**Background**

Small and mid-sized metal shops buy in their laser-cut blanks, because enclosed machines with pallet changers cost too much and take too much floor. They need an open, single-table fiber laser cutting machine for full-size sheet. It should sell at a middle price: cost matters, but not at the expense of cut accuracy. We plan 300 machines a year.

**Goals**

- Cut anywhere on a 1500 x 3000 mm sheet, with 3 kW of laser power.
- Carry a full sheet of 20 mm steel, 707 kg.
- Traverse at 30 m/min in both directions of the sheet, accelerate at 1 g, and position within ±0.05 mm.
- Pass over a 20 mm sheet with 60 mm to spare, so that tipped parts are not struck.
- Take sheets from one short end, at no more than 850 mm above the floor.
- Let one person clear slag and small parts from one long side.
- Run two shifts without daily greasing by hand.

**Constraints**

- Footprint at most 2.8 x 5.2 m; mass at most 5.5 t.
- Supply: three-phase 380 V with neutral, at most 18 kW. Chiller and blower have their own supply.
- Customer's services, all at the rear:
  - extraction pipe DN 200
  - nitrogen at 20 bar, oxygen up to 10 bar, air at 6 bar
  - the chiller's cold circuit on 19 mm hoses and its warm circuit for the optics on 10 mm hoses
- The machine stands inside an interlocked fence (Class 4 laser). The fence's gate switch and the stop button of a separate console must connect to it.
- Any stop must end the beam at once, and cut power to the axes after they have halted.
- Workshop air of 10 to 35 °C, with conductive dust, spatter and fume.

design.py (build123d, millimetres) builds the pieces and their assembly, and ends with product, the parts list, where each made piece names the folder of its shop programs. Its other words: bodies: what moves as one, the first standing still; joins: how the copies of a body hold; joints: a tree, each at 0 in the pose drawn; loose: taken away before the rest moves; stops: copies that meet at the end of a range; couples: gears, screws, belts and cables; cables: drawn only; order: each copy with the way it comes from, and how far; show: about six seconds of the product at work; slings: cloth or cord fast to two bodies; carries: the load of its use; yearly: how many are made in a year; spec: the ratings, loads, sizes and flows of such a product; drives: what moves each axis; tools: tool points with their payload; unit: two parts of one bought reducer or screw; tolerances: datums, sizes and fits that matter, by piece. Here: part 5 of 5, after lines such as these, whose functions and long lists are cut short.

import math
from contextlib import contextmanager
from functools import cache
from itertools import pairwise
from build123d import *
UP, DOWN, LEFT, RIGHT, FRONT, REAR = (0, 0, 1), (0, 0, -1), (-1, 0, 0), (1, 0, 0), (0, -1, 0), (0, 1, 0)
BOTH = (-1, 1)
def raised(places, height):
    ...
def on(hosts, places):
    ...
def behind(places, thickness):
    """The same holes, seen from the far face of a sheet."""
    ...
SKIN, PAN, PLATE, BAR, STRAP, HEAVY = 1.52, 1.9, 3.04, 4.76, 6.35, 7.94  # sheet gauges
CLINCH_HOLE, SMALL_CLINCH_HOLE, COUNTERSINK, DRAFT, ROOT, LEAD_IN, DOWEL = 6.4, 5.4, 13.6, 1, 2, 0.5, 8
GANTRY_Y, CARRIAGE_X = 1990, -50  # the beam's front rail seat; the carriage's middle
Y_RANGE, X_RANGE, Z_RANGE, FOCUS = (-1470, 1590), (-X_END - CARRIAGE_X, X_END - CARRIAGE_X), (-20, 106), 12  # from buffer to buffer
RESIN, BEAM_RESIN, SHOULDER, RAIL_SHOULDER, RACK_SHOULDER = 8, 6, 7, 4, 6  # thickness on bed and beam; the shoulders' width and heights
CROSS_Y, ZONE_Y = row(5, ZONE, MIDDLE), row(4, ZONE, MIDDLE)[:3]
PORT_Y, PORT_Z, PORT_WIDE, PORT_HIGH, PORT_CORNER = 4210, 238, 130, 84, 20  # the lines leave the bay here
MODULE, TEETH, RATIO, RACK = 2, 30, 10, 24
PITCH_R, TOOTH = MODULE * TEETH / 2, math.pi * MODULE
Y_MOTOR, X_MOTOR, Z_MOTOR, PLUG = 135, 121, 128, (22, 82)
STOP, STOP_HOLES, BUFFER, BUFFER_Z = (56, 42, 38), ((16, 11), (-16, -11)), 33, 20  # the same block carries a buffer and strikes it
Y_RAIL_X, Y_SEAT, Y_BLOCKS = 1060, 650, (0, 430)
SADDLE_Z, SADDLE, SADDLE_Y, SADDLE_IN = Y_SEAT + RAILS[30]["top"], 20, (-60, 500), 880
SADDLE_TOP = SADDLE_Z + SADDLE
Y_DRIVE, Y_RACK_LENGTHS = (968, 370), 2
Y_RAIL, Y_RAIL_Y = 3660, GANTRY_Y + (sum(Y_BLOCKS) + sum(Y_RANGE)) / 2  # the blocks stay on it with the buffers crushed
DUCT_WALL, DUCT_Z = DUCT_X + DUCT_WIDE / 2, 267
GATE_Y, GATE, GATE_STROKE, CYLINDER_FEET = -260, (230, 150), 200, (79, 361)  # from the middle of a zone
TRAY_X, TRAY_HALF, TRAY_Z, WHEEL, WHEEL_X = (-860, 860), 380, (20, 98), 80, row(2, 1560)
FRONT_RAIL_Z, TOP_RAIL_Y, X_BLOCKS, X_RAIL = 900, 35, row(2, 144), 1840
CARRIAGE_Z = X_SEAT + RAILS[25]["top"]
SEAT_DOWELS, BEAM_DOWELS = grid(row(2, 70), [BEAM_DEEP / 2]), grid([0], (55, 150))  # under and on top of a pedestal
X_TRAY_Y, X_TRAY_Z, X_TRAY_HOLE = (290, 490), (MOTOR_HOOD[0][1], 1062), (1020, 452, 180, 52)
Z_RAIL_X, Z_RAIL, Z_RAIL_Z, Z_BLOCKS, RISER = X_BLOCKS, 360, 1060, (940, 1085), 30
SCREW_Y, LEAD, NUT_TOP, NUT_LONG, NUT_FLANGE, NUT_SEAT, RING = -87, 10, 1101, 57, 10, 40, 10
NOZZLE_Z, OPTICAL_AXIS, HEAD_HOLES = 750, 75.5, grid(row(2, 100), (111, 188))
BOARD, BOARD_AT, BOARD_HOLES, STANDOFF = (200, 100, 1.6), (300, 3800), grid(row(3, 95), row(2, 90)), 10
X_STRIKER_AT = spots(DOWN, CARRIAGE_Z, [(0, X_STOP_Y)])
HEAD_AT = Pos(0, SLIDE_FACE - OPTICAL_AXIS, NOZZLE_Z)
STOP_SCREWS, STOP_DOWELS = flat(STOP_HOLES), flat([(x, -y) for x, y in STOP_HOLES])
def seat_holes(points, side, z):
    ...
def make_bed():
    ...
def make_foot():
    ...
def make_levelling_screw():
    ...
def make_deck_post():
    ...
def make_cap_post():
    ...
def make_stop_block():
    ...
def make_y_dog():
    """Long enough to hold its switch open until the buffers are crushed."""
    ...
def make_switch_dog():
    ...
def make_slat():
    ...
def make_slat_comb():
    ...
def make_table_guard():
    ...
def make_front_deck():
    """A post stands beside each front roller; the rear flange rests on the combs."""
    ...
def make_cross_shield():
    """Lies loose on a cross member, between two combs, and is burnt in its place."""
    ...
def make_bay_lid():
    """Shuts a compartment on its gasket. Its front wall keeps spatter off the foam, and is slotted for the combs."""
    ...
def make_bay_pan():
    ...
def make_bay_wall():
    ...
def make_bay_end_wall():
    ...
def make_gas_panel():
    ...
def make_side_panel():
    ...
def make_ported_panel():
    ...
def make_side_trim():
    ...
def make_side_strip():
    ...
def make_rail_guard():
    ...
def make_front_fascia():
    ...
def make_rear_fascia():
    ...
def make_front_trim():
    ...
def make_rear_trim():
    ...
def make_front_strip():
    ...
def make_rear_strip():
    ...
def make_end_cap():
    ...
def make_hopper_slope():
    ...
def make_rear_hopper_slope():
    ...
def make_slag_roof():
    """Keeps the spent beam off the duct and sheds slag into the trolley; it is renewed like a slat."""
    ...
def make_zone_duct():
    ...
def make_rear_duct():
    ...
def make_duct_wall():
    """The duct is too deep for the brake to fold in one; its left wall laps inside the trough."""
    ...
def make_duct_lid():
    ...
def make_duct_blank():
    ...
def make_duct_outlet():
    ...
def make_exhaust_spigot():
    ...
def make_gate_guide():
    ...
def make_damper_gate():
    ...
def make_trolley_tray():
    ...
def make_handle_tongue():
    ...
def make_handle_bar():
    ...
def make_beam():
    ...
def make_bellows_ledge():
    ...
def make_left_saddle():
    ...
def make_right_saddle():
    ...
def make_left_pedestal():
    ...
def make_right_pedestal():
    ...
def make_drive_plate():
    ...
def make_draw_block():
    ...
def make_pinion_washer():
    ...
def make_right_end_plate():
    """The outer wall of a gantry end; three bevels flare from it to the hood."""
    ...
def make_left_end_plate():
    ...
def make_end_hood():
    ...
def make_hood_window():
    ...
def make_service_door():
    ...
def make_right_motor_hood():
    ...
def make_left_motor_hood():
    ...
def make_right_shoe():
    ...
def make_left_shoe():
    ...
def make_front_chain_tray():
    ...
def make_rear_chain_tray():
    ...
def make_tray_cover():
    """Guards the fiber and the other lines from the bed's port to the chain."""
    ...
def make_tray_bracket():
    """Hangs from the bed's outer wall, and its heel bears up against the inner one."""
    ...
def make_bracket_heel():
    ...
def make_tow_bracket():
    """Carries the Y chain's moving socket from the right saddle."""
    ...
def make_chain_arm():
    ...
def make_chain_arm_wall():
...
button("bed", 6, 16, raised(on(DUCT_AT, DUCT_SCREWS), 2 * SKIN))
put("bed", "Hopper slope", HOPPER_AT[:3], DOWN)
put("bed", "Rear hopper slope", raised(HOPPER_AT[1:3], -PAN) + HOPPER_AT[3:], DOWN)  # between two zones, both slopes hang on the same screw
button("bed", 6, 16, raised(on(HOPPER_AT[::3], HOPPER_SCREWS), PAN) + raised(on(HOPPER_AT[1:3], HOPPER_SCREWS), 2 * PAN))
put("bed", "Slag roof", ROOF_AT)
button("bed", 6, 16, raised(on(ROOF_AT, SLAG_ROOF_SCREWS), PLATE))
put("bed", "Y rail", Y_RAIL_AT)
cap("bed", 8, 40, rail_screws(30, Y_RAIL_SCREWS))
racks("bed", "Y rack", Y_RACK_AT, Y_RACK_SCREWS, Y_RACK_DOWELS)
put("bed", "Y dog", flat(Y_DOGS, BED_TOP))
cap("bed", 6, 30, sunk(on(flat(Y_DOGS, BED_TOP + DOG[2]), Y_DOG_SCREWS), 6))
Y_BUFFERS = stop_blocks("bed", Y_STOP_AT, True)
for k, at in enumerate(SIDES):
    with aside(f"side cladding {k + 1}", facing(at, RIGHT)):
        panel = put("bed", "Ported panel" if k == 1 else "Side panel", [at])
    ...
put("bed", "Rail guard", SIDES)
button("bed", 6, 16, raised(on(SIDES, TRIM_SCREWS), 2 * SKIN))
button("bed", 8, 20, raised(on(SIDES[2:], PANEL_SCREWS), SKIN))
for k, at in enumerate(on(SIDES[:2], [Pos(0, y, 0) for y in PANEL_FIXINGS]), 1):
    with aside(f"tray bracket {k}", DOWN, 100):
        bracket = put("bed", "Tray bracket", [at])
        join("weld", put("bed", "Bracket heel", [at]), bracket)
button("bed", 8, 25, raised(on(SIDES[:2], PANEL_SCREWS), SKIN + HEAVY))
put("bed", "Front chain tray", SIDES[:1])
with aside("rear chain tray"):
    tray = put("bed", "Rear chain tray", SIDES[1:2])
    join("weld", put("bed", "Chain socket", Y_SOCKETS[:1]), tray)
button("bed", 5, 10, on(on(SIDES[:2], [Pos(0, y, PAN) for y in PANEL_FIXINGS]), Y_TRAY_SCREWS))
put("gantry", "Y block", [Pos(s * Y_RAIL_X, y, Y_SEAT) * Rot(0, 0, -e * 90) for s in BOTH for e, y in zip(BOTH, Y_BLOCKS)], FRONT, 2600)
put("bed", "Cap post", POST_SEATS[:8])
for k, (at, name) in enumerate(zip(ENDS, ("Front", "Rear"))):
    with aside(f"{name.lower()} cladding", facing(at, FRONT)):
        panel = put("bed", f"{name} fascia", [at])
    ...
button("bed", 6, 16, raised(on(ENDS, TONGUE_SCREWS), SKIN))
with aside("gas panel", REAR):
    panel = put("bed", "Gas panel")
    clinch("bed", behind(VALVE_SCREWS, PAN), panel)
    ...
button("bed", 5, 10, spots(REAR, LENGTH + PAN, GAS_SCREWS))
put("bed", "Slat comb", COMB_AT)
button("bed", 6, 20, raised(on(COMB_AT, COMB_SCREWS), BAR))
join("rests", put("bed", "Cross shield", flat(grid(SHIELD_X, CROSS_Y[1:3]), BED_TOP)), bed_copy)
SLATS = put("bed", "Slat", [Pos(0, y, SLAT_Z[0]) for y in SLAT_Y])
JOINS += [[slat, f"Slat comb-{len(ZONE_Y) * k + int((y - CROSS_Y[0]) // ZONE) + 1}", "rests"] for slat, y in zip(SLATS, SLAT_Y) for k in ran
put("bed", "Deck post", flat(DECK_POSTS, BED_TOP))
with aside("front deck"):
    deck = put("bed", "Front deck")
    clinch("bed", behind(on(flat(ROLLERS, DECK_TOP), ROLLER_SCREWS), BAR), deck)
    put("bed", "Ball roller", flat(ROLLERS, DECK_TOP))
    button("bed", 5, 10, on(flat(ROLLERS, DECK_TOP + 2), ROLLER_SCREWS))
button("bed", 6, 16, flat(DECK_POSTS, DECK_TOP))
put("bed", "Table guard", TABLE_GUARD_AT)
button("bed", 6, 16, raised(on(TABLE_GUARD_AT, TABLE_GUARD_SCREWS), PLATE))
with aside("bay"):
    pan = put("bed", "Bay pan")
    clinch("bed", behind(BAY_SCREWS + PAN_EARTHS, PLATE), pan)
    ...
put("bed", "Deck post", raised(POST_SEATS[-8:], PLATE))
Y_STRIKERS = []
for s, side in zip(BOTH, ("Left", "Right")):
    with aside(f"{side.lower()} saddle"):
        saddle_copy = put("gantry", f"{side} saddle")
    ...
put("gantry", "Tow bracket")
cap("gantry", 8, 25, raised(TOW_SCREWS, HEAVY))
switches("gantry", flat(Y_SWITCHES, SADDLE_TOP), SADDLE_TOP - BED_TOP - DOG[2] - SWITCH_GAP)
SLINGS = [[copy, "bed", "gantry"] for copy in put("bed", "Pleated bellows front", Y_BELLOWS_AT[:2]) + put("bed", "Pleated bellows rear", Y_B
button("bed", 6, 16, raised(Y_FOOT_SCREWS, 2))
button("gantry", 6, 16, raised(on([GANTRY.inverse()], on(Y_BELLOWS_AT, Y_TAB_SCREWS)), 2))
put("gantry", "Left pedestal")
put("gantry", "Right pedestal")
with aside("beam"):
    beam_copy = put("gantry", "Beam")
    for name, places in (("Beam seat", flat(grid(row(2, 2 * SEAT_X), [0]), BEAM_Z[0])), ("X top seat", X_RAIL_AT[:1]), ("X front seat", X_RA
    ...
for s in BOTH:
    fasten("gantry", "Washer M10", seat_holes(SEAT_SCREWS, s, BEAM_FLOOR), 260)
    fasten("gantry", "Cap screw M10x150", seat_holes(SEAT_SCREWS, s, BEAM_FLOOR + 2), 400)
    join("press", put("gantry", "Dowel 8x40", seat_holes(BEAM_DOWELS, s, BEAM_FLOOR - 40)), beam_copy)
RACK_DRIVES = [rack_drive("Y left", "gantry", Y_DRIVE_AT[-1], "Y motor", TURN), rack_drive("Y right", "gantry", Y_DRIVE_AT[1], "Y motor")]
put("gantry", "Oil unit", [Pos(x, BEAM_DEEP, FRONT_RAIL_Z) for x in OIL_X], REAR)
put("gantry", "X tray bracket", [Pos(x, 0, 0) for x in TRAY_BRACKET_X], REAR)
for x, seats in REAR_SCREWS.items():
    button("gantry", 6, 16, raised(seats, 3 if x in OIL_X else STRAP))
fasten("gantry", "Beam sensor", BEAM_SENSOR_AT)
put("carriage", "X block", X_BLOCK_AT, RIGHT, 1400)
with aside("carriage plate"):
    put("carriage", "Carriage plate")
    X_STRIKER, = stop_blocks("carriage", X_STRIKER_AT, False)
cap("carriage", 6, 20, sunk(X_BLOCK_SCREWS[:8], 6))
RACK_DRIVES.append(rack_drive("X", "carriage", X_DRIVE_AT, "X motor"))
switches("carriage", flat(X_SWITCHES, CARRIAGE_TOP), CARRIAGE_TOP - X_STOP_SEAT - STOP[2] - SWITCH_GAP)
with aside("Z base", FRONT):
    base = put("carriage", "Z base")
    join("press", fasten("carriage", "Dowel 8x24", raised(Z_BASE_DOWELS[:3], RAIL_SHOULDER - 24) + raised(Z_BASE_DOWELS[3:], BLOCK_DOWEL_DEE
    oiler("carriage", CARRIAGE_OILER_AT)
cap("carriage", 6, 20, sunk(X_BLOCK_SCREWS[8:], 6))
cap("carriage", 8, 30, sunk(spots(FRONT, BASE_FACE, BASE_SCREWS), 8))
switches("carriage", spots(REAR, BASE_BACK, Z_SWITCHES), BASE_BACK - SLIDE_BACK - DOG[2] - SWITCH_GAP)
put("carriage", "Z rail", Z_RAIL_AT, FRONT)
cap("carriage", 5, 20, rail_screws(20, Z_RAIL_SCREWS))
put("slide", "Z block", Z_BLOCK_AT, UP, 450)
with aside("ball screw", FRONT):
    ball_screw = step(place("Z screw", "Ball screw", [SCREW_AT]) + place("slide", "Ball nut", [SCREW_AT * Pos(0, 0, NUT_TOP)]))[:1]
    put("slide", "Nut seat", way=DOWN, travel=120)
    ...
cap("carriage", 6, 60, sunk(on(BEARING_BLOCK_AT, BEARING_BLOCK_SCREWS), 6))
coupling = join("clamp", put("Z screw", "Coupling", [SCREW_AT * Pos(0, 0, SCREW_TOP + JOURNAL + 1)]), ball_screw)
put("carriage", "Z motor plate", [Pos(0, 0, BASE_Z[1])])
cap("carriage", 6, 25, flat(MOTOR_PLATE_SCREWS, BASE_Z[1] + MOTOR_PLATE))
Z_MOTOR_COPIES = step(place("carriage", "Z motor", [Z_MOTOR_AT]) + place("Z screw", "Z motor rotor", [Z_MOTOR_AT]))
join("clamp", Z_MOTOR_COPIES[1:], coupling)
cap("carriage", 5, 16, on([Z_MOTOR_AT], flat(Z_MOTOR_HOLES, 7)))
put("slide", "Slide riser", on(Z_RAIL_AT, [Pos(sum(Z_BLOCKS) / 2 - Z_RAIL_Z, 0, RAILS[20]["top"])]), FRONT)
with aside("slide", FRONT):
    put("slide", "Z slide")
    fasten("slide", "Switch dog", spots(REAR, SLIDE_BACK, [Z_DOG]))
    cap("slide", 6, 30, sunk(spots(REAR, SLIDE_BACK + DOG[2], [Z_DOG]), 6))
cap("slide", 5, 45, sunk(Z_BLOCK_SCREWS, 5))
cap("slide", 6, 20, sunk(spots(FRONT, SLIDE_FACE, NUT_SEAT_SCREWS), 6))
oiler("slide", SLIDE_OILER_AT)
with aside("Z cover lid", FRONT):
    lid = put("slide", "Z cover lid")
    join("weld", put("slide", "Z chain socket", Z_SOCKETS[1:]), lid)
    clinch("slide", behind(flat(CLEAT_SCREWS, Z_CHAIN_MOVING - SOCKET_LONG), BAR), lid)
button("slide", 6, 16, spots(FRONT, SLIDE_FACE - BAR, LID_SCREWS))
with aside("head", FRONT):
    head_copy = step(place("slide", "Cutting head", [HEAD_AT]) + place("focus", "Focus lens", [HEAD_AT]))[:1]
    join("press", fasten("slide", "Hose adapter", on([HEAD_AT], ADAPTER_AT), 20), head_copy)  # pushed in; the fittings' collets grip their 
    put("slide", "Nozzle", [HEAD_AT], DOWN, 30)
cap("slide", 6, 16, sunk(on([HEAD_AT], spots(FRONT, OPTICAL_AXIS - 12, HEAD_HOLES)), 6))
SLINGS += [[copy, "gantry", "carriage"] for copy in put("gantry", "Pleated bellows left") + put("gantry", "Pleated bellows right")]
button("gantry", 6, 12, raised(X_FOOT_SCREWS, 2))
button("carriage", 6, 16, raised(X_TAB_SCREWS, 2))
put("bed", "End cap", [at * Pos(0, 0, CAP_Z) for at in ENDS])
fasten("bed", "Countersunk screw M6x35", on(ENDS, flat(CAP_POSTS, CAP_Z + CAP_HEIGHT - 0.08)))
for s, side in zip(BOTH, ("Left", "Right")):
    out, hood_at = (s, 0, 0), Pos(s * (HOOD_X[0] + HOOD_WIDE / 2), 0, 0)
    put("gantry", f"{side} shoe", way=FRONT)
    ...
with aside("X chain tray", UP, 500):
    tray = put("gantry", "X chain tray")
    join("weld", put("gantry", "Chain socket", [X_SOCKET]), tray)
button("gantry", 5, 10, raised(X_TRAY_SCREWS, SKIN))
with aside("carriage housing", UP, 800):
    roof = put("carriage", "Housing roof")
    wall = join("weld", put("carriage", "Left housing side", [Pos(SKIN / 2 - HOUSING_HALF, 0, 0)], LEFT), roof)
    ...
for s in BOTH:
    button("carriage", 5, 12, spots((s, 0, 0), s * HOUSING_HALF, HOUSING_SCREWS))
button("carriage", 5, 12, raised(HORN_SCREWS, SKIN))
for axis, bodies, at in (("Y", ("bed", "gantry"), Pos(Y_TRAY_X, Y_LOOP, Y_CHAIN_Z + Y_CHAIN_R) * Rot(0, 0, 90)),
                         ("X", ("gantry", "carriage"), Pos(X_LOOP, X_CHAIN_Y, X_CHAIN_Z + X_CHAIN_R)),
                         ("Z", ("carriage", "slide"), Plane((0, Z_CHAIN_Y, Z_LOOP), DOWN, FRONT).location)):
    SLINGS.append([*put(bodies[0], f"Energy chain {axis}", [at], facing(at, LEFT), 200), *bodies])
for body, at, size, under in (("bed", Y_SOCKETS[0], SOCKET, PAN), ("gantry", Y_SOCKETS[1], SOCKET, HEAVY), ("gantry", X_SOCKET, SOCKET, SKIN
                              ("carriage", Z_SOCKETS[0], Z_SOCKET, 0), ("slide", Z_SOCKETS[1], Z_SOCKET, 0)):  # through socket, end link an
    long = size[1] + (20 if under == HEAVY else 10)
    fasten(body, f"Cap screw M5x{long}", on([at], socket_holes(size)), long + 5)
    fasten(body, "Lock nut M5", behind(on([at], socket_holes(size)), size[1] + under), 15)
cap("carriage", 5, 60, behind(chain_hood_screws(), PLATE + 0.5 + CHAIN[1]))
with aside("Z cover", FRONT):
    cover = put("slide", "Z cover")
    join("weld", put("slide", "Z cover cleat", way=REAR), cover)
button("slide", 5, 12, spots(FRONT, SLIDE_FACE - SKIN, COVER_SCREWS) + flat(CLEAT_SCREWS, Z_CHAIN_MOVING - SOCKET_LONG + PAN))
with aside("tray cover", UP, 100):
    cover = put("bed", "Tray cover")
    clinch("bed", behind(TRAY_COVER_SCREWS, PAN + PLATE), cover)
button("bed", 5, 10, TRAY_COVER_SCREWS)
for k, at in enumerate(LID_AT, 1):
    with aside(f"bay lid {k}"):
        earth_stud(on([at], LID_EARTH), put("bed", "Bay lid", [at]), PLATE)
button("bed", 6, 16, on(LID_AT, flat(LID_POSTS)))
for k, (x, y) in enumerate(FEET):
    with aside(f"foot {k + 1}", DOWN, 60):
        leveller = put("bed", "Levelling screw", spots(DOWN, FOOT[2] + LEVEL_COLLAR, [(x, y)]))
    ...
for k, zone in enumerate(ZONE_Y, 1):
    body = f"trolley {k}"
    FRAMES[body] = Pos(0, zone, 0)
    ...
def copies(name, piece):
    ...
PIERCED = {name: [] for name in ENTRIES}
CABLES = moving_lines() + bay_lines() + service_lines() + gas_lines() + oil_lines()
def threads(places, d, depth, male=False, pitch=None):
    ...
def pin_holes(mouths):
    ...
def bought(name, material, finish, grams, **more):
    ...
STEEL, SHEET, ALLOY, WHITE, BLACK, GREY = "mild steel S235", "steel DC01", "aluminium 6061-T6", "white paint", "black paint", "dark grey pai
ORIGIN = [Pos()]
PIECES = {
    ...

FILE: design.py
    "Servo drive": bought("servo drive 400 V 1.5 kW, 16 A peak, safe torque off within 20 ms", "aluminium", "dark grey plastic", 2400),
    "Z servo drive": bought("servo drive 230 V 400 W, 9 A peak", "aluminium", "dark grey plastic", 1100),
    "Motion controller": bought("laser motion controller 24 V, three axes, 12 inputs, 18 outputs, one Pt1000 input", "steel", BLACK, 900),
    "Height controller": bought("capacitive height controller 24 V", "steel", BLACK, 550),
    "Power supply": bought("enclosed power supply 230 V to 24 V, 14.6 A", "aluminium", "aluminium", 760),
    "Isolator": bought("shrouded load-break switch, four poles, 400 V 63 A, with earth terminal, for M22 hole mounting", "PA6", "grey plastic", 300, threads=threads(raised(ORIGIN, 15), 22, 15, pitch=1.5)),
    "Isolator handle": bought("red and yellow handle for three padlocks, M22 x 1.5 barrel", "PA6", "red plastic", 90, threads=threads(ORIGIN, 22, 14, True, 1.5)),
    "Main breaker": bought("circuit breaker 3 x 32 A with neutral and earth terminals", "PA6", "white plastic", 420),
    "Safety relay": bought("safety relay 24 V 3 W, two channels, monitored reset, contactor feedback, three instant and two delayed contacts 6 A", "PA6", "yellow plastic", 550),
    "Drive breaker": bought("circuit breaker 3 x 16 A", "PA6", "white plastic", 360),
    "Control breaker": bought("circuit breaker 6 A, one pole and neutral", "PA6", "white plastic", 220),
    "Fan": bought("axial fan 120 x 120 x 38, 24 V, 185 m3/h, 7 W", "PA6", "black plastic", 220),
    "Filter": bought("fan filter 120 x 120 x 12 with flame-retardant G4 mat, IP54", "PA6", "dark grey plastic", 45),
    "Bay gasket": bought("self-adhesive closed-cell EPDM foam strip 15 x 8", "foam", "black rubber", 60),
    "Contactor": bought("contactor, four poles, 400 V 40 A, mirror contact, 24 V coil 5.4 W", "PA6", "grey plastic", 650),
    "Oxygen stop valve": bought("solenoid valve for oxygen, normally shut, 1.6 MPa, 24 V 8 W", "brass", "brass", 400),
    "Oxygen valve": bought("proportional pressure valve 0 to 1 MPa, 24 V, with check valve", "aluminium", "light grey paint", 350),
    "Nitrogen valve": bought("solenoid valve 3 MPa, 24 V 8 W, with check valve and outlet tee", "brass", "brass", 420),
    "Damper valves": bought("manifold of three 5/2 solenoid valves, 24 V 2.5 W", "aluminium", "aluminium", 480),
    "Stop button": bought("latching mushroom switch for emergency stop, M22 barrel, two break contacts", "PA6", "red plastic", 60, threads=threads(ORIGIN, 22, 14, True, 1.5)),
    "Key switch": bought("key switch, M22 barrel, two make contacts, 24 V", "PA6", "black plastic", 70, threads=threads(ORIGIN, 22, 14, True, 1.5)),
    "Emission lamp": bought("LED indicator 24 V 0.5 W, M22 barrel", "PC", "orange plastic", 25, threads=threads(ORIGIN, 22, 14, True, 1.5)),
    "Signal socket": bought("keyed panel socket, eight poles, M22 x 1.5 barrel", "brass", "chrome", 30, threads=threads(ORIGIN, 22, 14, True, 1.5)),
    "Mains inlet": bought("keyed mains inlet plug, five poles, 400 V 63 A, M32 x 1.5 barrel", "PA6", "black plastic", 70, threads=threads(ORIGIN, 32, 14, True, 1.5)),
    "Network socket": bought("RJ45 panel socket, M22 x 1.5 barrel", "PA6", "black plastic", 18, threads=threads(ORIGIN, 22, 14, True, 1.5)),
    "Earth lug": bought("angled ring lug M5 for 16 mm2", "copper", "tinned copper", 5),
    "Toothed washer": bought("toothed lock washer DIN 6797 M5", "spring steel", "zinc steel", 0.3),
    **{f"{name} grommet": bought(f"open grommet {size}", "rubber", "black rubber", 12)
       for name, size in (("Panel", "130 x 84 for 1.5 sheet"), ("Tray", "180 x 52 for 1.5 sheet"))},
    **{f"{name} grommet": bought(f"split membrane grommet 130 x 84 for 3 sheet, IP54, pierced for {len(holes)} lines, {max(d for *_, d in holes)} the thickest", "rubber", "black rubber", 50)
       for name, holes in PIERCED.items()},
    "Wide washer M8": bought("large washer ISO 7093 M8, 24 x 2", "steel", "zinc steel", 6),
    "Water fitting": bought("bulkhead fitting M32 x 1.5 for 19 mm hose", "brass", "chrome", 140, threads=threads(ORIGIN, 32, 14, True, 1.5)),
    "Bulkhead fitting": bought("compression bulkhead fitting M16 x 1, 10 mm tube, 4 MPa", "brass", "chrome", 35, threads=threads(ORIGIN, 16, 14, True, 1)),
    **{f"Panel nut M{d}": bought(f"panel nut M{d} x {pitch}", "brass", "chrome", grams, threads=threads(raised(ORIGIN, 5), d, 5, pitch=pitch))
       for d, pitch, grams in ((16, 1, 4.5), (22, 1.5, 10), (32, 1.5, 13))},
    **{name: {"bought": standard} for name, standard in {
        "Clinch nut": "CLINCH M5", "Clinch nut M4": "CLINCH M4", "Earth stud": "STUD M5x15", "Standoff": f"STANDOFF M3x{STANDOFF}", "Lock nut M4": "ISO10511 M4", "Lock nut M5": "ISO7040 M5", "Lock nut M8": "ISO7040 M8", "Thin nut M8": "ISO4035 M8", "Lock nut M12": "ISO4035 M12x1",
        "Lock nut M20": "ISO4035 M20", "Washer M8": "ISO7089 M8", "Washer M10": "ISO7089 M10", "Dowel 8x24": "ISO2338 8x24", "Dowel 8x40": "ISO2338 8x40", "Dowel 8x50": "ISO2338 8x50"}.items()},
    "Stud": {"bought": "STUD M4x12", "finish": "#e0201c paint"},
    **{name: {"bought": {"Cap": "ISO4762 ", "Button": "ISO7380 ", "Countersunk": "ISO10642 "}[name.split()[0]] + name.split()[-1]} for name in PLACES if " screw M" in name},
}

if __name__ == "__main__":
    assembly = Compound(children=[
        *copies("Pleated bellows front", make_front_bellows()),  # Pleated bellows front
        *copies("Pleated bellows rear", make_rear_bellows()),  # Pleated bellows rear
        *copies("Pleated bellows left", make_left_bellows()),  # Pleated bellows left
        *copies("Pleated bellows right", make_right_bellows()),  # Pleated bellows right
        *copies("Energy chain Y", make_energy_chain("Y")),  # Energy chain Y
        *copies("Energy chain X", make_energy_chain("X")),  # Energy chain X
        *copies("Energy chain Z", make_energy_chain("Z")),  # Energy chain Z
        *copies("Bed", make_bed()),  # Bed
        *copies("Y rail seat", make_rail_seat(30, Y_RAIL, RESIN)),  # Y rail seat
        *copies("Y rack seat", make_rack_seat(Y_RACK_LENGTHS, RESIN)),  # Y rack seat
        *copies("Levelling screw", make_levelling_screw()),  # Levelling screw
        *copies("Lock nut M20", make_nut(20, 30, 10)),  # Lock nut M20
        *copies("Foot", make_foot()),  # Foot
        *copies("Wide washer M8", make_ring(8.4, 24, 2)),  # Wide washer M8
        *copies("Zone duct", make_zone_duct()),  # Zone duct
        *copies("Rear duct", make_rear_duct()),  # Rear duct
        *copies("Duct wall", make_duct_wall()),  # Duct wall
        *copies("Duct lid", make_duct_lid()),  # Duct lid
        *copies("Gate guide", make_gate_guide()),  # Gate guide
        *copies("Clinch nut", make_clinch_nut(5, CLINCH_HOLE, 8.7)),  # Clinch nut
        *copies("Clinch nut M4", make_clinch_nut(4, SMALL_CLINCH_HOLE, 7.9)),  # Clinch nut M4
        *copies("Duct blank", make_duct_blank()),  # Duct blank
        *copies("Duct outlet", make_duct_outlet()),  # Duct outlet
        *copies("Exhaust spigot", make_exhaust_spigot()),  # Exhaust spigot
        *copies("Damper gate", make_damper_gate()),  # Damper gate
        *copies("Damper cylinder", make_air_cylinder()),  # Damper cylinder
        *copies("Damper rod", make_piston_rod()),  # Damper rod
        *copies("Thin nut M8", make_nut(8, 13, 4)),  # Thin nut M8
        *copies("Lock nut M8", make_nylon_nut(8, 13, 6.8, 9.2)),  # Lock nut M8
        *copies("Hopper slope", make_hopper_slope()),  # Hopper slope
        *copies("Rear hopper slope", make_rear_hopper_slope()),  # Rear hopper slope
        *copies("Slag roof", make_slag_roof()),  # Slag roof
        *copies("Y rail", make_rail(30, Y_RAIL)),  # Y rail
        *copies("Y rack", make_rack(Y_RACK_LENGTHS)),  # Y rack
        *copies("Y dog", make_y_dog()),  # Y dog
        *copies("Switch dog", make_switch_dog()),  # Switch dog
        *copies("Side panel", make_side_panel()),  # Side panel
        *copies("Side trim", make_side_trim()),  # Side trim
        *copies("Side strip", make_side_strip()),  # Side strip
        *copies("Stud", make_pin(4, 12)),  # Stud

        *copies("Lock nut M4", make_nylon_nut(4, 7, 3.2, 5)),  # Lock nut M4
        *copies("Ported panel", make_ported_panel()),  # Ported panel
        *copies("Panel grommet", make_grommet(PORT_WIDE, PORT_HIGH, PORT_CORNER, SKIN)),  # Panel grommet
        *copies("Rail guard", make_rail_guard()),  # Rail guard
        *copies("Tray bracket", make_tray_bracket()),  # Tray bracket
        *copies("Bracket heel", make_bracket_heel()),  # Bracket heel
        *copies("Front chain tray", make_front_chain_tray()),  # Front chain tray
        *copies("Rear chain tray", make_rear_chain_tray()),  # Rear chain tray
        *copies("Tray cover", make_tray_cover()),  # Tray cover
        *copies("Chain socket", make_chain_socket()),  # Chain socket
        *copies("Y block", make_rail_block(30)),  # Y block
        *copies("Stop block", make_stop_block()),  # Stop block
        *copies("Buffer", make_buffer()),  # Buffer
        *copies("Cap post", make_cap_post()),  # Cap post
        *copies("Front fascia", make_front_fascia()),  # Front fascia
        *copies("Front trim", make_front_trim()),  # Front trim
        *copies("Front strip", make_front_strip()),  # Front strip
        *copies("Rear fascia", make_rear_fascia()),  # Rear fascia
        *copies("Rear trim", make_rear_trim()),  # Rear trim
        *copies("Rear strip", make_rear_strip()),  # Rear strip
        *copies("Mains inlet", make_mains_inlet()),  # Mains inlet
        *copies("Panel nut M32", make_nut(32, 36, 5)),  # Panel nut M32
        *copies("Network socket", make_network_socket()),  # Network socket
        *copies("Panel nut M22", make_nut(22, 27, 5)),  # Panel nut M22
        *copies("Stop button", make_stop_button()),  # Stop button
        *copies("Signal socket", make_signal_socket()),  # Signal socket
        *copies("Key switch", make_key_switch()),  # Key switch
        *copies("Emission lamp", make_emission_lamp()),  # Emission lamp
        *copies("Isolator handle", make_isolator_handle()),  # Isolator handle
        *copies("Isolator", make_isolator()),  # Isolator
        *copies("Gas panel", make_gas_panel()),  # Gas panel
        *copies("Water fitting", make_bulkhead(32, 36, 19)),  # Water fitting
        *copies("Bulkhead fitting", make_bulkhead(16, 19, 8)),  # Bulkhead fitting
        *copies("Panel nut M16", make_nut(16, 19, 5)),  # Panel nut M16
        *copies("Slat comb", make_slat_comb()),  # Slat comb
        *copies("Cross shield", make_cross_shield()),  # Cross shield
        *copies("Slat", make_slat()),  # Slat
        *copies("Deck post", make_deck_post()),  # Deck post
        *copies("Front deck", make_front_deck()),  # Front deck
        *copies("Ball roller", make_ball_roller()),  # Ball roller
        *copies("Table guard", make_table_guard()),  # Table guard
        *copies("Bay pan", make_bay_pan()),  # Bay pan
        *copies("Chain grommet", make_entry("Chain")),  # Chain grommet
        *copies("Service grommet", make_entry("Service")),  # Service grommet
        *copies("Source grommet", make_entry("Source")),  # Source grommet
        *copies("Water grommet", make_entry("Water")),  # Water grommet
        *copies("Bay wall", make_bay_wall()),  # Bay wall
        *copies("Bay end wall", make_bay_end_wall()),  # Bay end wall
        *copies("Bay gasket", make_bay_gasket()),  # Bay gasket
        *copies("Filter", make_filter()),  # Filter
        *copies("Fan", make_fan()),  # Fan
        *copies("Standoff", make_ring(3, 4.2, STANDOFF)),  # Standoff
        *copies("Laser source", make_bay_unit("Laser source")),  # Laser source
        *copies("Servo drive", make_bay_unit("Servo drive")),  # Servo drive
        *copies("Z servo drive", make_bay_unit("Z servo drive")),  # Z servo drive
        *copies("Motion controller", make_bay_unit("Motion controller")),  # Motion controller
        *copies("Height controller", make_bay_unit("Height controller")),  # Height controller
        *copies("Power supply", make_bay_unit("Power supply")),  # Power supply
        *copies("Main breaker", make_bay_unit("Main breaker")),  # Main breaker
        *copies("Drive breaker", make_bay_unit("Drive breaker")),  # Drive breaker
        *copies("Control breaker", make_bay_unit("Control breaker")),  # Control breaker
        *copies("Contactor", make_bay_unit("Contactor")),  # Contactor
        *copies("Safety relay", make_bay_unit("Safety relay")),  # Safety relay
        *copies("Oxygen stop valve", make_bay_unit("Oxygen stop valve")),  # Oxygen stop valve
        *copies("Oxygen valve", make_bay_unit("Oxygen valve")),  # Oxygen valve
        *copies("Nitrogen valve", make_bay_unit("Nitrogen valve")),  # Nitrogen valve
        *copies("Damper valves", make_bay_unit("Damper valves")),  # Damper valves
        *copies("Interface board", make_interface_board()),  # Interface board
        *copies("Earth lug", make_earth_lug()),  # Earth lug
        *copies("Earth stud", make_pin(5, 15)),  # Earth stud
        *copies("Toothed washer", make_ring(5.3, 10, 0.6)),  # Toothed washer
        *copies("Left saddle", make_left_saddle()),  # Left saddle
        *copies("Dowel 8x24", make_pin(DOWEL, 24)),  # Dowel 8x24
        *copies("Left pedestal", make_left_pedestal()),  # Left pedestal
        *copies("Right saddle", make_right_saddle()),  # Right saddle
        *copies("Right pedestal", make_right_pedestal()),  # Right pedestal
        *copies("Beam", make_beam()),  # Beam
        *copies("Beam seat", make_beam_seat()),  # Beam seat
        *copies("X top seat", make_rail_seat(25, X_RAIL, BEAM_RESIN)),  # X top seat
        *copies("X front seat", make_rail_seat(25, X_RAIL, BEAM_RESIN, DRAFT)),  # X front seat
        *copies("X rack seat", make_rack_seat(1, BEAM_RESIN)),  # X rack seat
        *copies("Bellows ledge", make_bellows_ledge()),  # Bellows ledge
        *copies("X rail", make_rail(25, X_RAIL)),  # X rail
        *copies("X rack", make_rack(1)),  # X rack
        *copies("Washer M10", make_ring(10.5, 20, 2)),  # Washer M10
        *copies("Dowel 8x40", make_pin(DOWEL, 40)),  # Dowel 8x40
        *copies("Dowel 8x50", make_pin(DOWEL, 50)),  # Dowel 8x50
        *copies("Limit switch", make_proximity_switch()),  # Limit switch
        *copies("Lock nut M12", make_nut(12, 18, 6)),  # Lock nut M12
        *copies("Reducer", make_reducer_case()),  # Reducer
        *copies("Reducer output", make_reducer_output()),  # Reducer output
        *copies("Reducer input", make_reducer_input()),  # Reducer input
        *copies("Drive plate", make_drive_plate()),  # Drive plate
        *copies("Key", make_key()),  # Key
        *copies("Pinion", make_pinion()),  # Pinion
        *copies("Pinion washer", make_pinion_washer()),  # Pinion washer
        *copies("Y motor", make_servo_case(Y_MOTOR)),  # Y motor
        *copies("Y motor rotor", make_servo_rotor(Y_MOTOR)),  # Y motor rotor
        *copies("Washer M8", make_ring(8.4, 16, 1.6)),  # Washer M8
        *copies("Draw block", make_draw_block()),  # Draw block
        *copies("Oil unit", make_oil_unit()),  # Oil unit
        *copies("Oil distributor", make_oil_distributor()),  # Oil distributor
        *copies("Beam sensor", make_beam_sensor()),  # Beam sensor
        *copies("X tray bracket", make_x_tray_bracket()),  # X tray bracket
        *copies("X block", make_rail_block(25)),  # X block
        *copies("Carriage plate", make_carriage_plate()),  # Carriage plate
        *copies("X motor", make_servo_case(X_MOTOR)),  # X motor
        *copies("X motor rotor", make_servo_rotor(X_MOTOR)),  # X motor rotor
        *copies("Z base", make_z_base()),  # Z base
        *copies("Z rail", make_rail(20, Z_RAIL)),  # Z rail
        *copies("Z block", make_rail_block(20)),  # Z block
        *copies("Ball screw", make_ball_screw()),  # Ball screw
        *copies("Ball nut", make_ball_nut()),  # Ball nut
        *copies("Nut seat", make_nut_seat()),  # Nut seat
        *copies("Bearing block", make_bearing_block()),  # Bearing block
        *copies("Z buffer", make_ring(17, 26, RING)),  # Z buffer
        *copies("Thrust bearing outer", make_ring(17.2, 28, 8)),  # Thrust bearing outer
        *copies("Thrust bearing inner", make_ring(12, 17.1, 8)),  # Thrust bearing inner
        *copies("Foot bearing outer", make_ring(17.2, 28, 8)),  # Foot bearing outer
        *copies("Foot bearing inner", make_ring(12, 17.1, 8)),  # Foot bearing inner
        *copies("Circlip", make_circlip()),  # Circlip
        *copies("Outer spacer", make_ring(24, 27.9, 7.4)),  # Outer spacer
        *copies("Bearing cap", make_bearing_cap()),  # Bearing cap
        *copies("Bearing spacer", make_ring(12.05, 17, 8)),  # Bearing spacer
        *copies("Coupling", make_coupling()),  # Coupling
        *copies("Z motor plate", make_z_motor_plate()),  # Z motor plate
        *copies("Z motor", make_z_motor_case()),  # Z motor
        *copies("Z motor rotor", make_z_motor_rotor()),  # Z motor rotor
        *copies("Slide riser", make_slide_riser()),  # Slide riser
        *copies("Z slide", make_z_slide()),  # Z slide
        *copies("Cutting head", make_cutting_head()),  # Cutting head
        *copies("Hose adapter", make_hose_adapter()),  # Hose adapter
        *copies("Focus lens", make_focus_lens()),  # Focus lens
        *copies("Nozzle", make_nozzle()),  # Nozzle
        *copies("Z cover lid", make_z_cover_lid()),  # Z cover lid
        *copies("Z chain socket", make_z_chain_socket()),  # Z chain socket
        *copies("Z cover", make_z_cover()),  # Z cover
        *copies("Z cover cleat", make_z_cover_cleat()),  # Z cover cleat
        *copies("End cap", make_end_cap()),  # End cap
        *copies("Left shoe", make_left_shoe()),  # Left shoe
        *copies("Left end plate", make_left_end_plate()),  # Left end plate
        *copies("End hood", make_end_hood()),  # End hood
        *copies("Hood window", make_hood_window()),  # Hood window
        *copies("Left motor hood", make_left_motor_hood()),  # Left motor hood
        *copies("Service door", make_service_door()),  # Service door
        *copies("Right shoe", make_right_shoe()),  # Right shoe
        *copies("Right end plate", make_right_end_plate()),  # Right end plate
        *copies("Tow bracket", make_tow_bracket()),  # Tow bracket
        *copies("Chain arm wall", make_chain_arm_wall()),  # Chain arm wall
        *copies("Chain arm", make_chain_arm()),  # Chain arm
        *copies("Right motor hood", make_right_motor_hood()),  # Right motor hood
        *copies("X chain tray", make_x_chain_tray()),  # X chain tray
        *copies("Left tray end", make_left_tray_end()),  # Left tray end
        *copies("Right tray end", make_right_tray_end()),  # Right tray end
        *copies("Tray grommet", make_grommet(*X_TRAY_HOLE[2:], 15, SKIN)),  # Tray grommet
        *copies("Housing roof", make_housing_roof()),  # Housing roof
        *copies("Left housing side", make_left_housing_side()),  # Left housing side
        *copies("Chain hood", make_chain_hood()),  # Chain hood
        *copies("Right housing side", make_right_housing_side()),  # Right housing side
        *copies("Lock nut M5", make_nylon_nut(5, 8, 4.7, 6.2)),  # Lock nut M5
        *copies("Bay lid", make_bay_lid()),  # Bay lid
        *copies("Trolley tray", make_trolley_tray()),  # Trolley tray
        *copies("Handle tongue", make_handle_tongue()),  # Handle tongue
        *copies("Handle bar", make_handle_bar()),  # Handle bar
        *copies("Wheel", make_wheel()),  # Wheel
        *copies("Axle screw", make_shoulder_screw()),  # Axle screw
        *copies("Button screw M3x8", make_button_screw(3, 8)),  # Button screw M3x8
        *copies("Button screw M5x10", make_button_screw(5, 10)),  # Button screw M5x10
        *copies("Button screw M5x12", make_button_screw(5, 12)),  # Button screw M5x12
        *copies("Button screw M6x12", make_button_screw(6, 12)),  # Button screw M6x12
        *copies("Button screw M6x16", make_button_screw(6, 16)),  # Button screw M6x16
        *copies("Button screw M6x20", make_button_screw(6, 20)),  # Button screw M6x20
        *copies("Button screw M8x20", make_button_screw(8, 20)),  # Button screw M8x20
        *copies("Button screw M8x25", make_button_screw(8, 25)),  # Button screw M8x25
        *copies("Cap screw M4x12", make_cap_screw(4, 12)),  # Cap screw M4x12
        *copies("Cap screw M4x20", make_cap_screw(4, 20)),  # Cap screw M4x20
        *copies("Cap screw M4x60", make_cap_screw(4, 60)),  # Cap screw M4x60
        *copies("Cap screw M5x16", make_cap_screw(5, 16)),  # Cap screw M5x16
        *copies("Cap screw M5x20", make_cap_screw(5, 20)),  # Cap screw M5x20
        *copies("Cap screw M5x30", make_cap_screw(5, 30)),  # Cap screw M5x30
        *copies("Cap screw M5x45", make_cap_screw(5, 45)),  # Cap screw M5x45
        *copies("Cap screw M5x60", make_cap_screw(5, 60)),  # Cap screw M5x60
        *copies("Cap screw M5x70", make_cap_screw(5, 70)),  # Cap screw M5x70
        *copies("Cap screw M5x80", make_cap_screw(5, 80)),  # Cap screw M5x80
        *copies("Cap screw M6x16", make_cap_screw(6, 16)),  # Cap screw M6x16
        *copies("Cap screw M6x20", make_cap_screw(6, 20)),  # Cap screw M6x20
        *copies("Cap screw M6x25", make_cap_screw(6, 25)),  # Cap screw M6x25
        *copies("Cap screw M6x30", make_cap_screw(6, 30)),  # Cap screw M6x30
        *copies("Cap screw M6x40", make_cap_screw(6, 40)),  # Cap screw M6x40
        *copies("Countersunk screw M6x35", make_countersunk_screw(6, 35)),  # Countersunk screw M6x35
        *copies("Cap screw M6x45", make_cap_screw(6, 45)),  # Cap screw M6x45
        *copies("Cap screw M6x60", make_cap_screw(6, 60)),  # Cap screw M6x60
        *copies("Cap screw M8x16", make_cap_screw(8, 16)),  # Cap screw M8x16
        *copies("Cap screw M8x20", make_cap_screw(8, 20)),  # Cap screw M8x20
        *copies("Cap screw M8x25", make_cap_screw(8, 25)),  # Cap screw M8x25
        *copies("Cap screw M8x30", make_cap_screw(8, 30)),  # Cap screw M8x30
        *copies("Cap screw M8x35", make_cap_screw(8, 35)),  # Cap screw M8x35
        *copies("Cap screw M8x40", make_cap_screw(8, 40)),  # Cap screw M8x40
        *copies("Cap screw M8x45", make_cap_screw(8, 45)),  # Cap screw M8x45
        *copies("Cap screw M10x150", make_cap_screw(10, 150)),  # Cap screw M10x150
    ])

ROLL = math.degrees(1 / PITCH_R)  # pinion degrees to a millimetre of travel
Y_FORCE, X_FORCE = (round(torque * RATIO * 0.95 / PITCH_R * 1000) for torque in (7.2, 4.8))
RACK_SPEED, Z_FORCE = round(2000 / 60 / RATIO * 2 * math.pi * PITCH_R), round(1.27 * 0.9 * 2 * math.pi / LEAD * 1000)
NOZZLE = list((CARRIAGE_AT * HEAD_AT).position)
product = {
    "name": "Fiber laser cutter 3015",
    "yearly": 300,
    "pieces": PIECES,
    "bodies": BODIES,
    "joins": JOINS,
    "tolerances": {
        "together": [["Stop block", "Bed"], ["Stop block", "Beam"]],
        "Stop block": pin_holes(raised(STOP_DOWELS, STOP[2])),
        "Carriage plate": pin_holes(on(X_STRIKER_AT, STOP_DOWELS)),
        **{f"{side} saddle": pin_holes(seat_holes(SEAT_DOWELS, s, SADDLE_TOP)) for s, side in zip(BOTH, ("Left", "Right"))},
        **{f"{side} pedestal": pin_holes(behind(seat_holes(SEAT_DOWELS, s, SADDLE_TOP), 0)) for s, side in zip(BOTH, ("Left", "Right"))},
    },
    "joints": [
        {"name": "Y", "type": "slide", "on": "bed", "moves": "gantry", "at": [Y_RAIL_X, GANTRY_Y, SADDLE_Z], "axis": REAR, "range": Y_RANGE},
        {"name": "X", "type": "slide", "on": "gantry", "moves": "carriage", "at": [CARRIAGE_X, GANTRY_Y + TOP_RAIL_Y, CARRIAGE_Z], "axis": RIGHT, "range": X_RANGE},
        {"name": "Z", "type": "slide", "on": "carriage", "moves": "slide", "at": [CARRIAGE_X, GANTRY_Y + SCREW_Y, NUT_TOP], "axis": UP, "range": Z_RANGE},
        {"name": "focus", "type": "slide", "on": "slide", "moves": "focus", "at": [*NOZZLE[:2], NOZZLE_Z + LENS_Z], "axis": UP, "range": [-FOCUS, FOCUS]},
        {"name": "Z screw", "type": "hinge", "on": "carriage", "moves": "Z screw", "at": [CARRIAGE_X, GANTRY_Y + SCREW_Y, SCREW_TOP], "axis": UP},
        *[{"name": f"{d['name']} {part}", "type": "hinge", "on": d["link"], "moves": f"{d['name']} {part}", "at": d["at"], "axis": UP} for d in RACK_DRIVES for part in ("pinion", "rotor")],
        *[{"name": f"damper {k}", "type": "slide", "on": "bed", "moves": f"gate {k}", "at": [DUCT_WALL + CYLINDER_X, y, DUCT_Z], "axis": REAR, "range": [0, GATE_STROKE]} for k, y in enumerate(ZONE_Y, 1)],
        *[{"name": f"trolley {k}", "type": "slide", "on": "bed", "moves": f"trolley {k}", "at": [0, y, WHEEL / 2], "axis": LEFT, "range": [0, 2100], "loose": True} for k, y in enumerate(ZONE_Y, 1)],
    ],
    "stops": [
        *[{"joint": "Y", "at": end, "between": [Y_STRIKERS[k], Y_BUFFERS[k]]} for k, end in enumerate(Y_RANGE)],
        *[{"joint": "X", "at": end, "between": [X_STRIKER, X_BUFFERS[k]]} for k, end in enumerate(X_RANGE)],
        *[{"joint": "Z", "at": end, "between": ["Ball nut-1", f"Z buffer-{2 - k}"]} for k, end in enumerate(Z_RANGE)],
    ],
    "couples": [
        *[{"follows": f"{d['name']} pinion", "drive": d["name"][0], "ratio": way * ROLL, "between": [d["pinion"], rack]}
          for d, rack, way in zip(RACK_DRIVES, ("Y rack-1", "Y rack-2", "X rack-1"), (1, -1, -1))],
        *[{"follows": f"{d['name']} rotor", "drive": f"{d['name']} pinion", "ratio": RATIO, "between": d["gears"], "unit": True} for d in RACK_DRIVES],
        {"follows": "Z screw", "drive": "Z", "ratio": -360 / LEAD, "between": ["Ball screw-1", "Ball nut-1"], "unit": True},
    ],
    "drives": [
        *[{"joint": d["name"][0], "by": d["motor"], "rated": force, "peak": 3 * force, "speed": RACK_SPEED, "brake": False} for d, force in zip(RACK_DRIVES, (Y_FORCE, Y_FORCE, X_FORCE))],
        {"joint": "Z", "by": Z_MOTOR_COPIES, "rated": Z_FORCE, "peak": 3 * Z_FORCE, "speed": 3000 / 60 * LEAD, "brake": True},
        {"joint": "focus", "by": ["Cutting head-1", "Focus lens-1"], "rated": 20, "peak": 40, "speed": 100, "brake": False},
        *[{"joint": f"damper {k}", "by": [f"Damper cylinder-{k}", f"Damper rod-{k}"], "rated": 110, "peak": 158, "speed": 300, "brake": False} for k in (1, 2, 3)],
    ],
    "tools": [{"on": "Nozzle-1", "at": NOZZLE, "payload_kg": 0}],
    "slings": SLINGS,
    # 3 x 380 V, neutral and earth: mains inlet > lockable isolator > 32 A main breaker > 6 A breaker > 24 V supply, and main breaker > two four-pole contactors in series.
    # Behind the contactors: the laser source (15 A), the 16 A breaker > three 400 V drives (8 A), and a second 6 A breaker > Z drive (230 V from one phase and neutral, 3 A).
    # The inlet's earth pole goes to a stud on the bed and, by the main breaker's terminal, to the bay pan; the rear fascia has a lead to the bed, each lid one to the pan, and the motors' leads earth the moving links.
    # Drives 1 and 2 > Y motors, drive 3 > X motor (4 x 1.5 mm2, 16 A peak), Z drive > Z motor (4 x 0.75 mm2, 9 A peak); each has its encoder lead.
    # 24 V, 14.6 A: supply > fan, motion controller, height controller (> head: focus motor and nozzle sensor) and interface board (fused at 4 A) > safety relay.
    # The board feeds six limit switches and passes them to the controller; it switches the contactors, Z brake, both gas solenoids, damper valves and oil pumps.
    # When a Y switch opens, the board itself takes the torque enable from drives 1 and 2 and opens both channels of the safety relay; drive 3's enable is bridged.
    # It also passes on the beam's temperature, from which the controller corrects X. All three drives are limited to 2000 rpm.
    # Both stop buttons, the key switch, the fence socket (gate switch) and the console socket (its stop button) lie in series in both channels of the safety relay.
    # When a channel opens, its instant contacts open both interlock channels of the source and the board's GAS rail: oxygen and nitrogen shut, the lamp goes out, and the controller brakes the axes.
    # 0.3 s later its delayed contacts drop SAFE1 and SAFE2, with one contactor each, and the Z brake. It resets only by the console's button, with both mirror contacts shut.
    # The controller sets the laser's power and the oxygen's pressure, and reads the chiller's alarm at the third socket. Cold water passes the source, warm water the head and the fiber's plug.
    # The open table is a Class 4 laser: it works inside an interlocked fence, which is left out with console, chiller and blower.
    "cables": CABLES,
    "order": STEPS[0],
    "show": [
        {"move": {"Z": 80}, "seconds": 0.4},
        {"move": {"X": 300, "Y": -350, "damper 2": GATE_STROKE}, "seconds": 1},
        {"move": {"Z": -8, "focus": -6}, "seconds": 0.4},
        {"move": {"Y": 50}, "seconds": 1, "light": True},
        {"move": {"X": -100}, "seconds": 1},
        {"move": {"Y": -350}, "seconds": 1},
        {"move": {"X": 300}, "seconds": 1},
        {"move": {"Z": 80, "focus": 0}, "seconds": 0.4},
        {"move": {"X": 0, "Y": 0, "Z": 0, "damper 2": 0}, "seconds": 1},
    ],
    "carries": [{"on": SLATS, "newtons": 6940}],  # a full sheet of 20 mm steel
    "spec": {"grams": 4500000, "size": [2500, 4700, 1839], "volts": 380, "watts": 18000,
             "flows": [{"of": "nitrogen", "bar": 20, "in": list(Vector(NOZZLE) + Vector(GAS_PORT) - Vector(0, 0, 3)), "out": list(Vector(NOZZLE) + Vector(0, 0, 2)), "bore": 2}]},
}
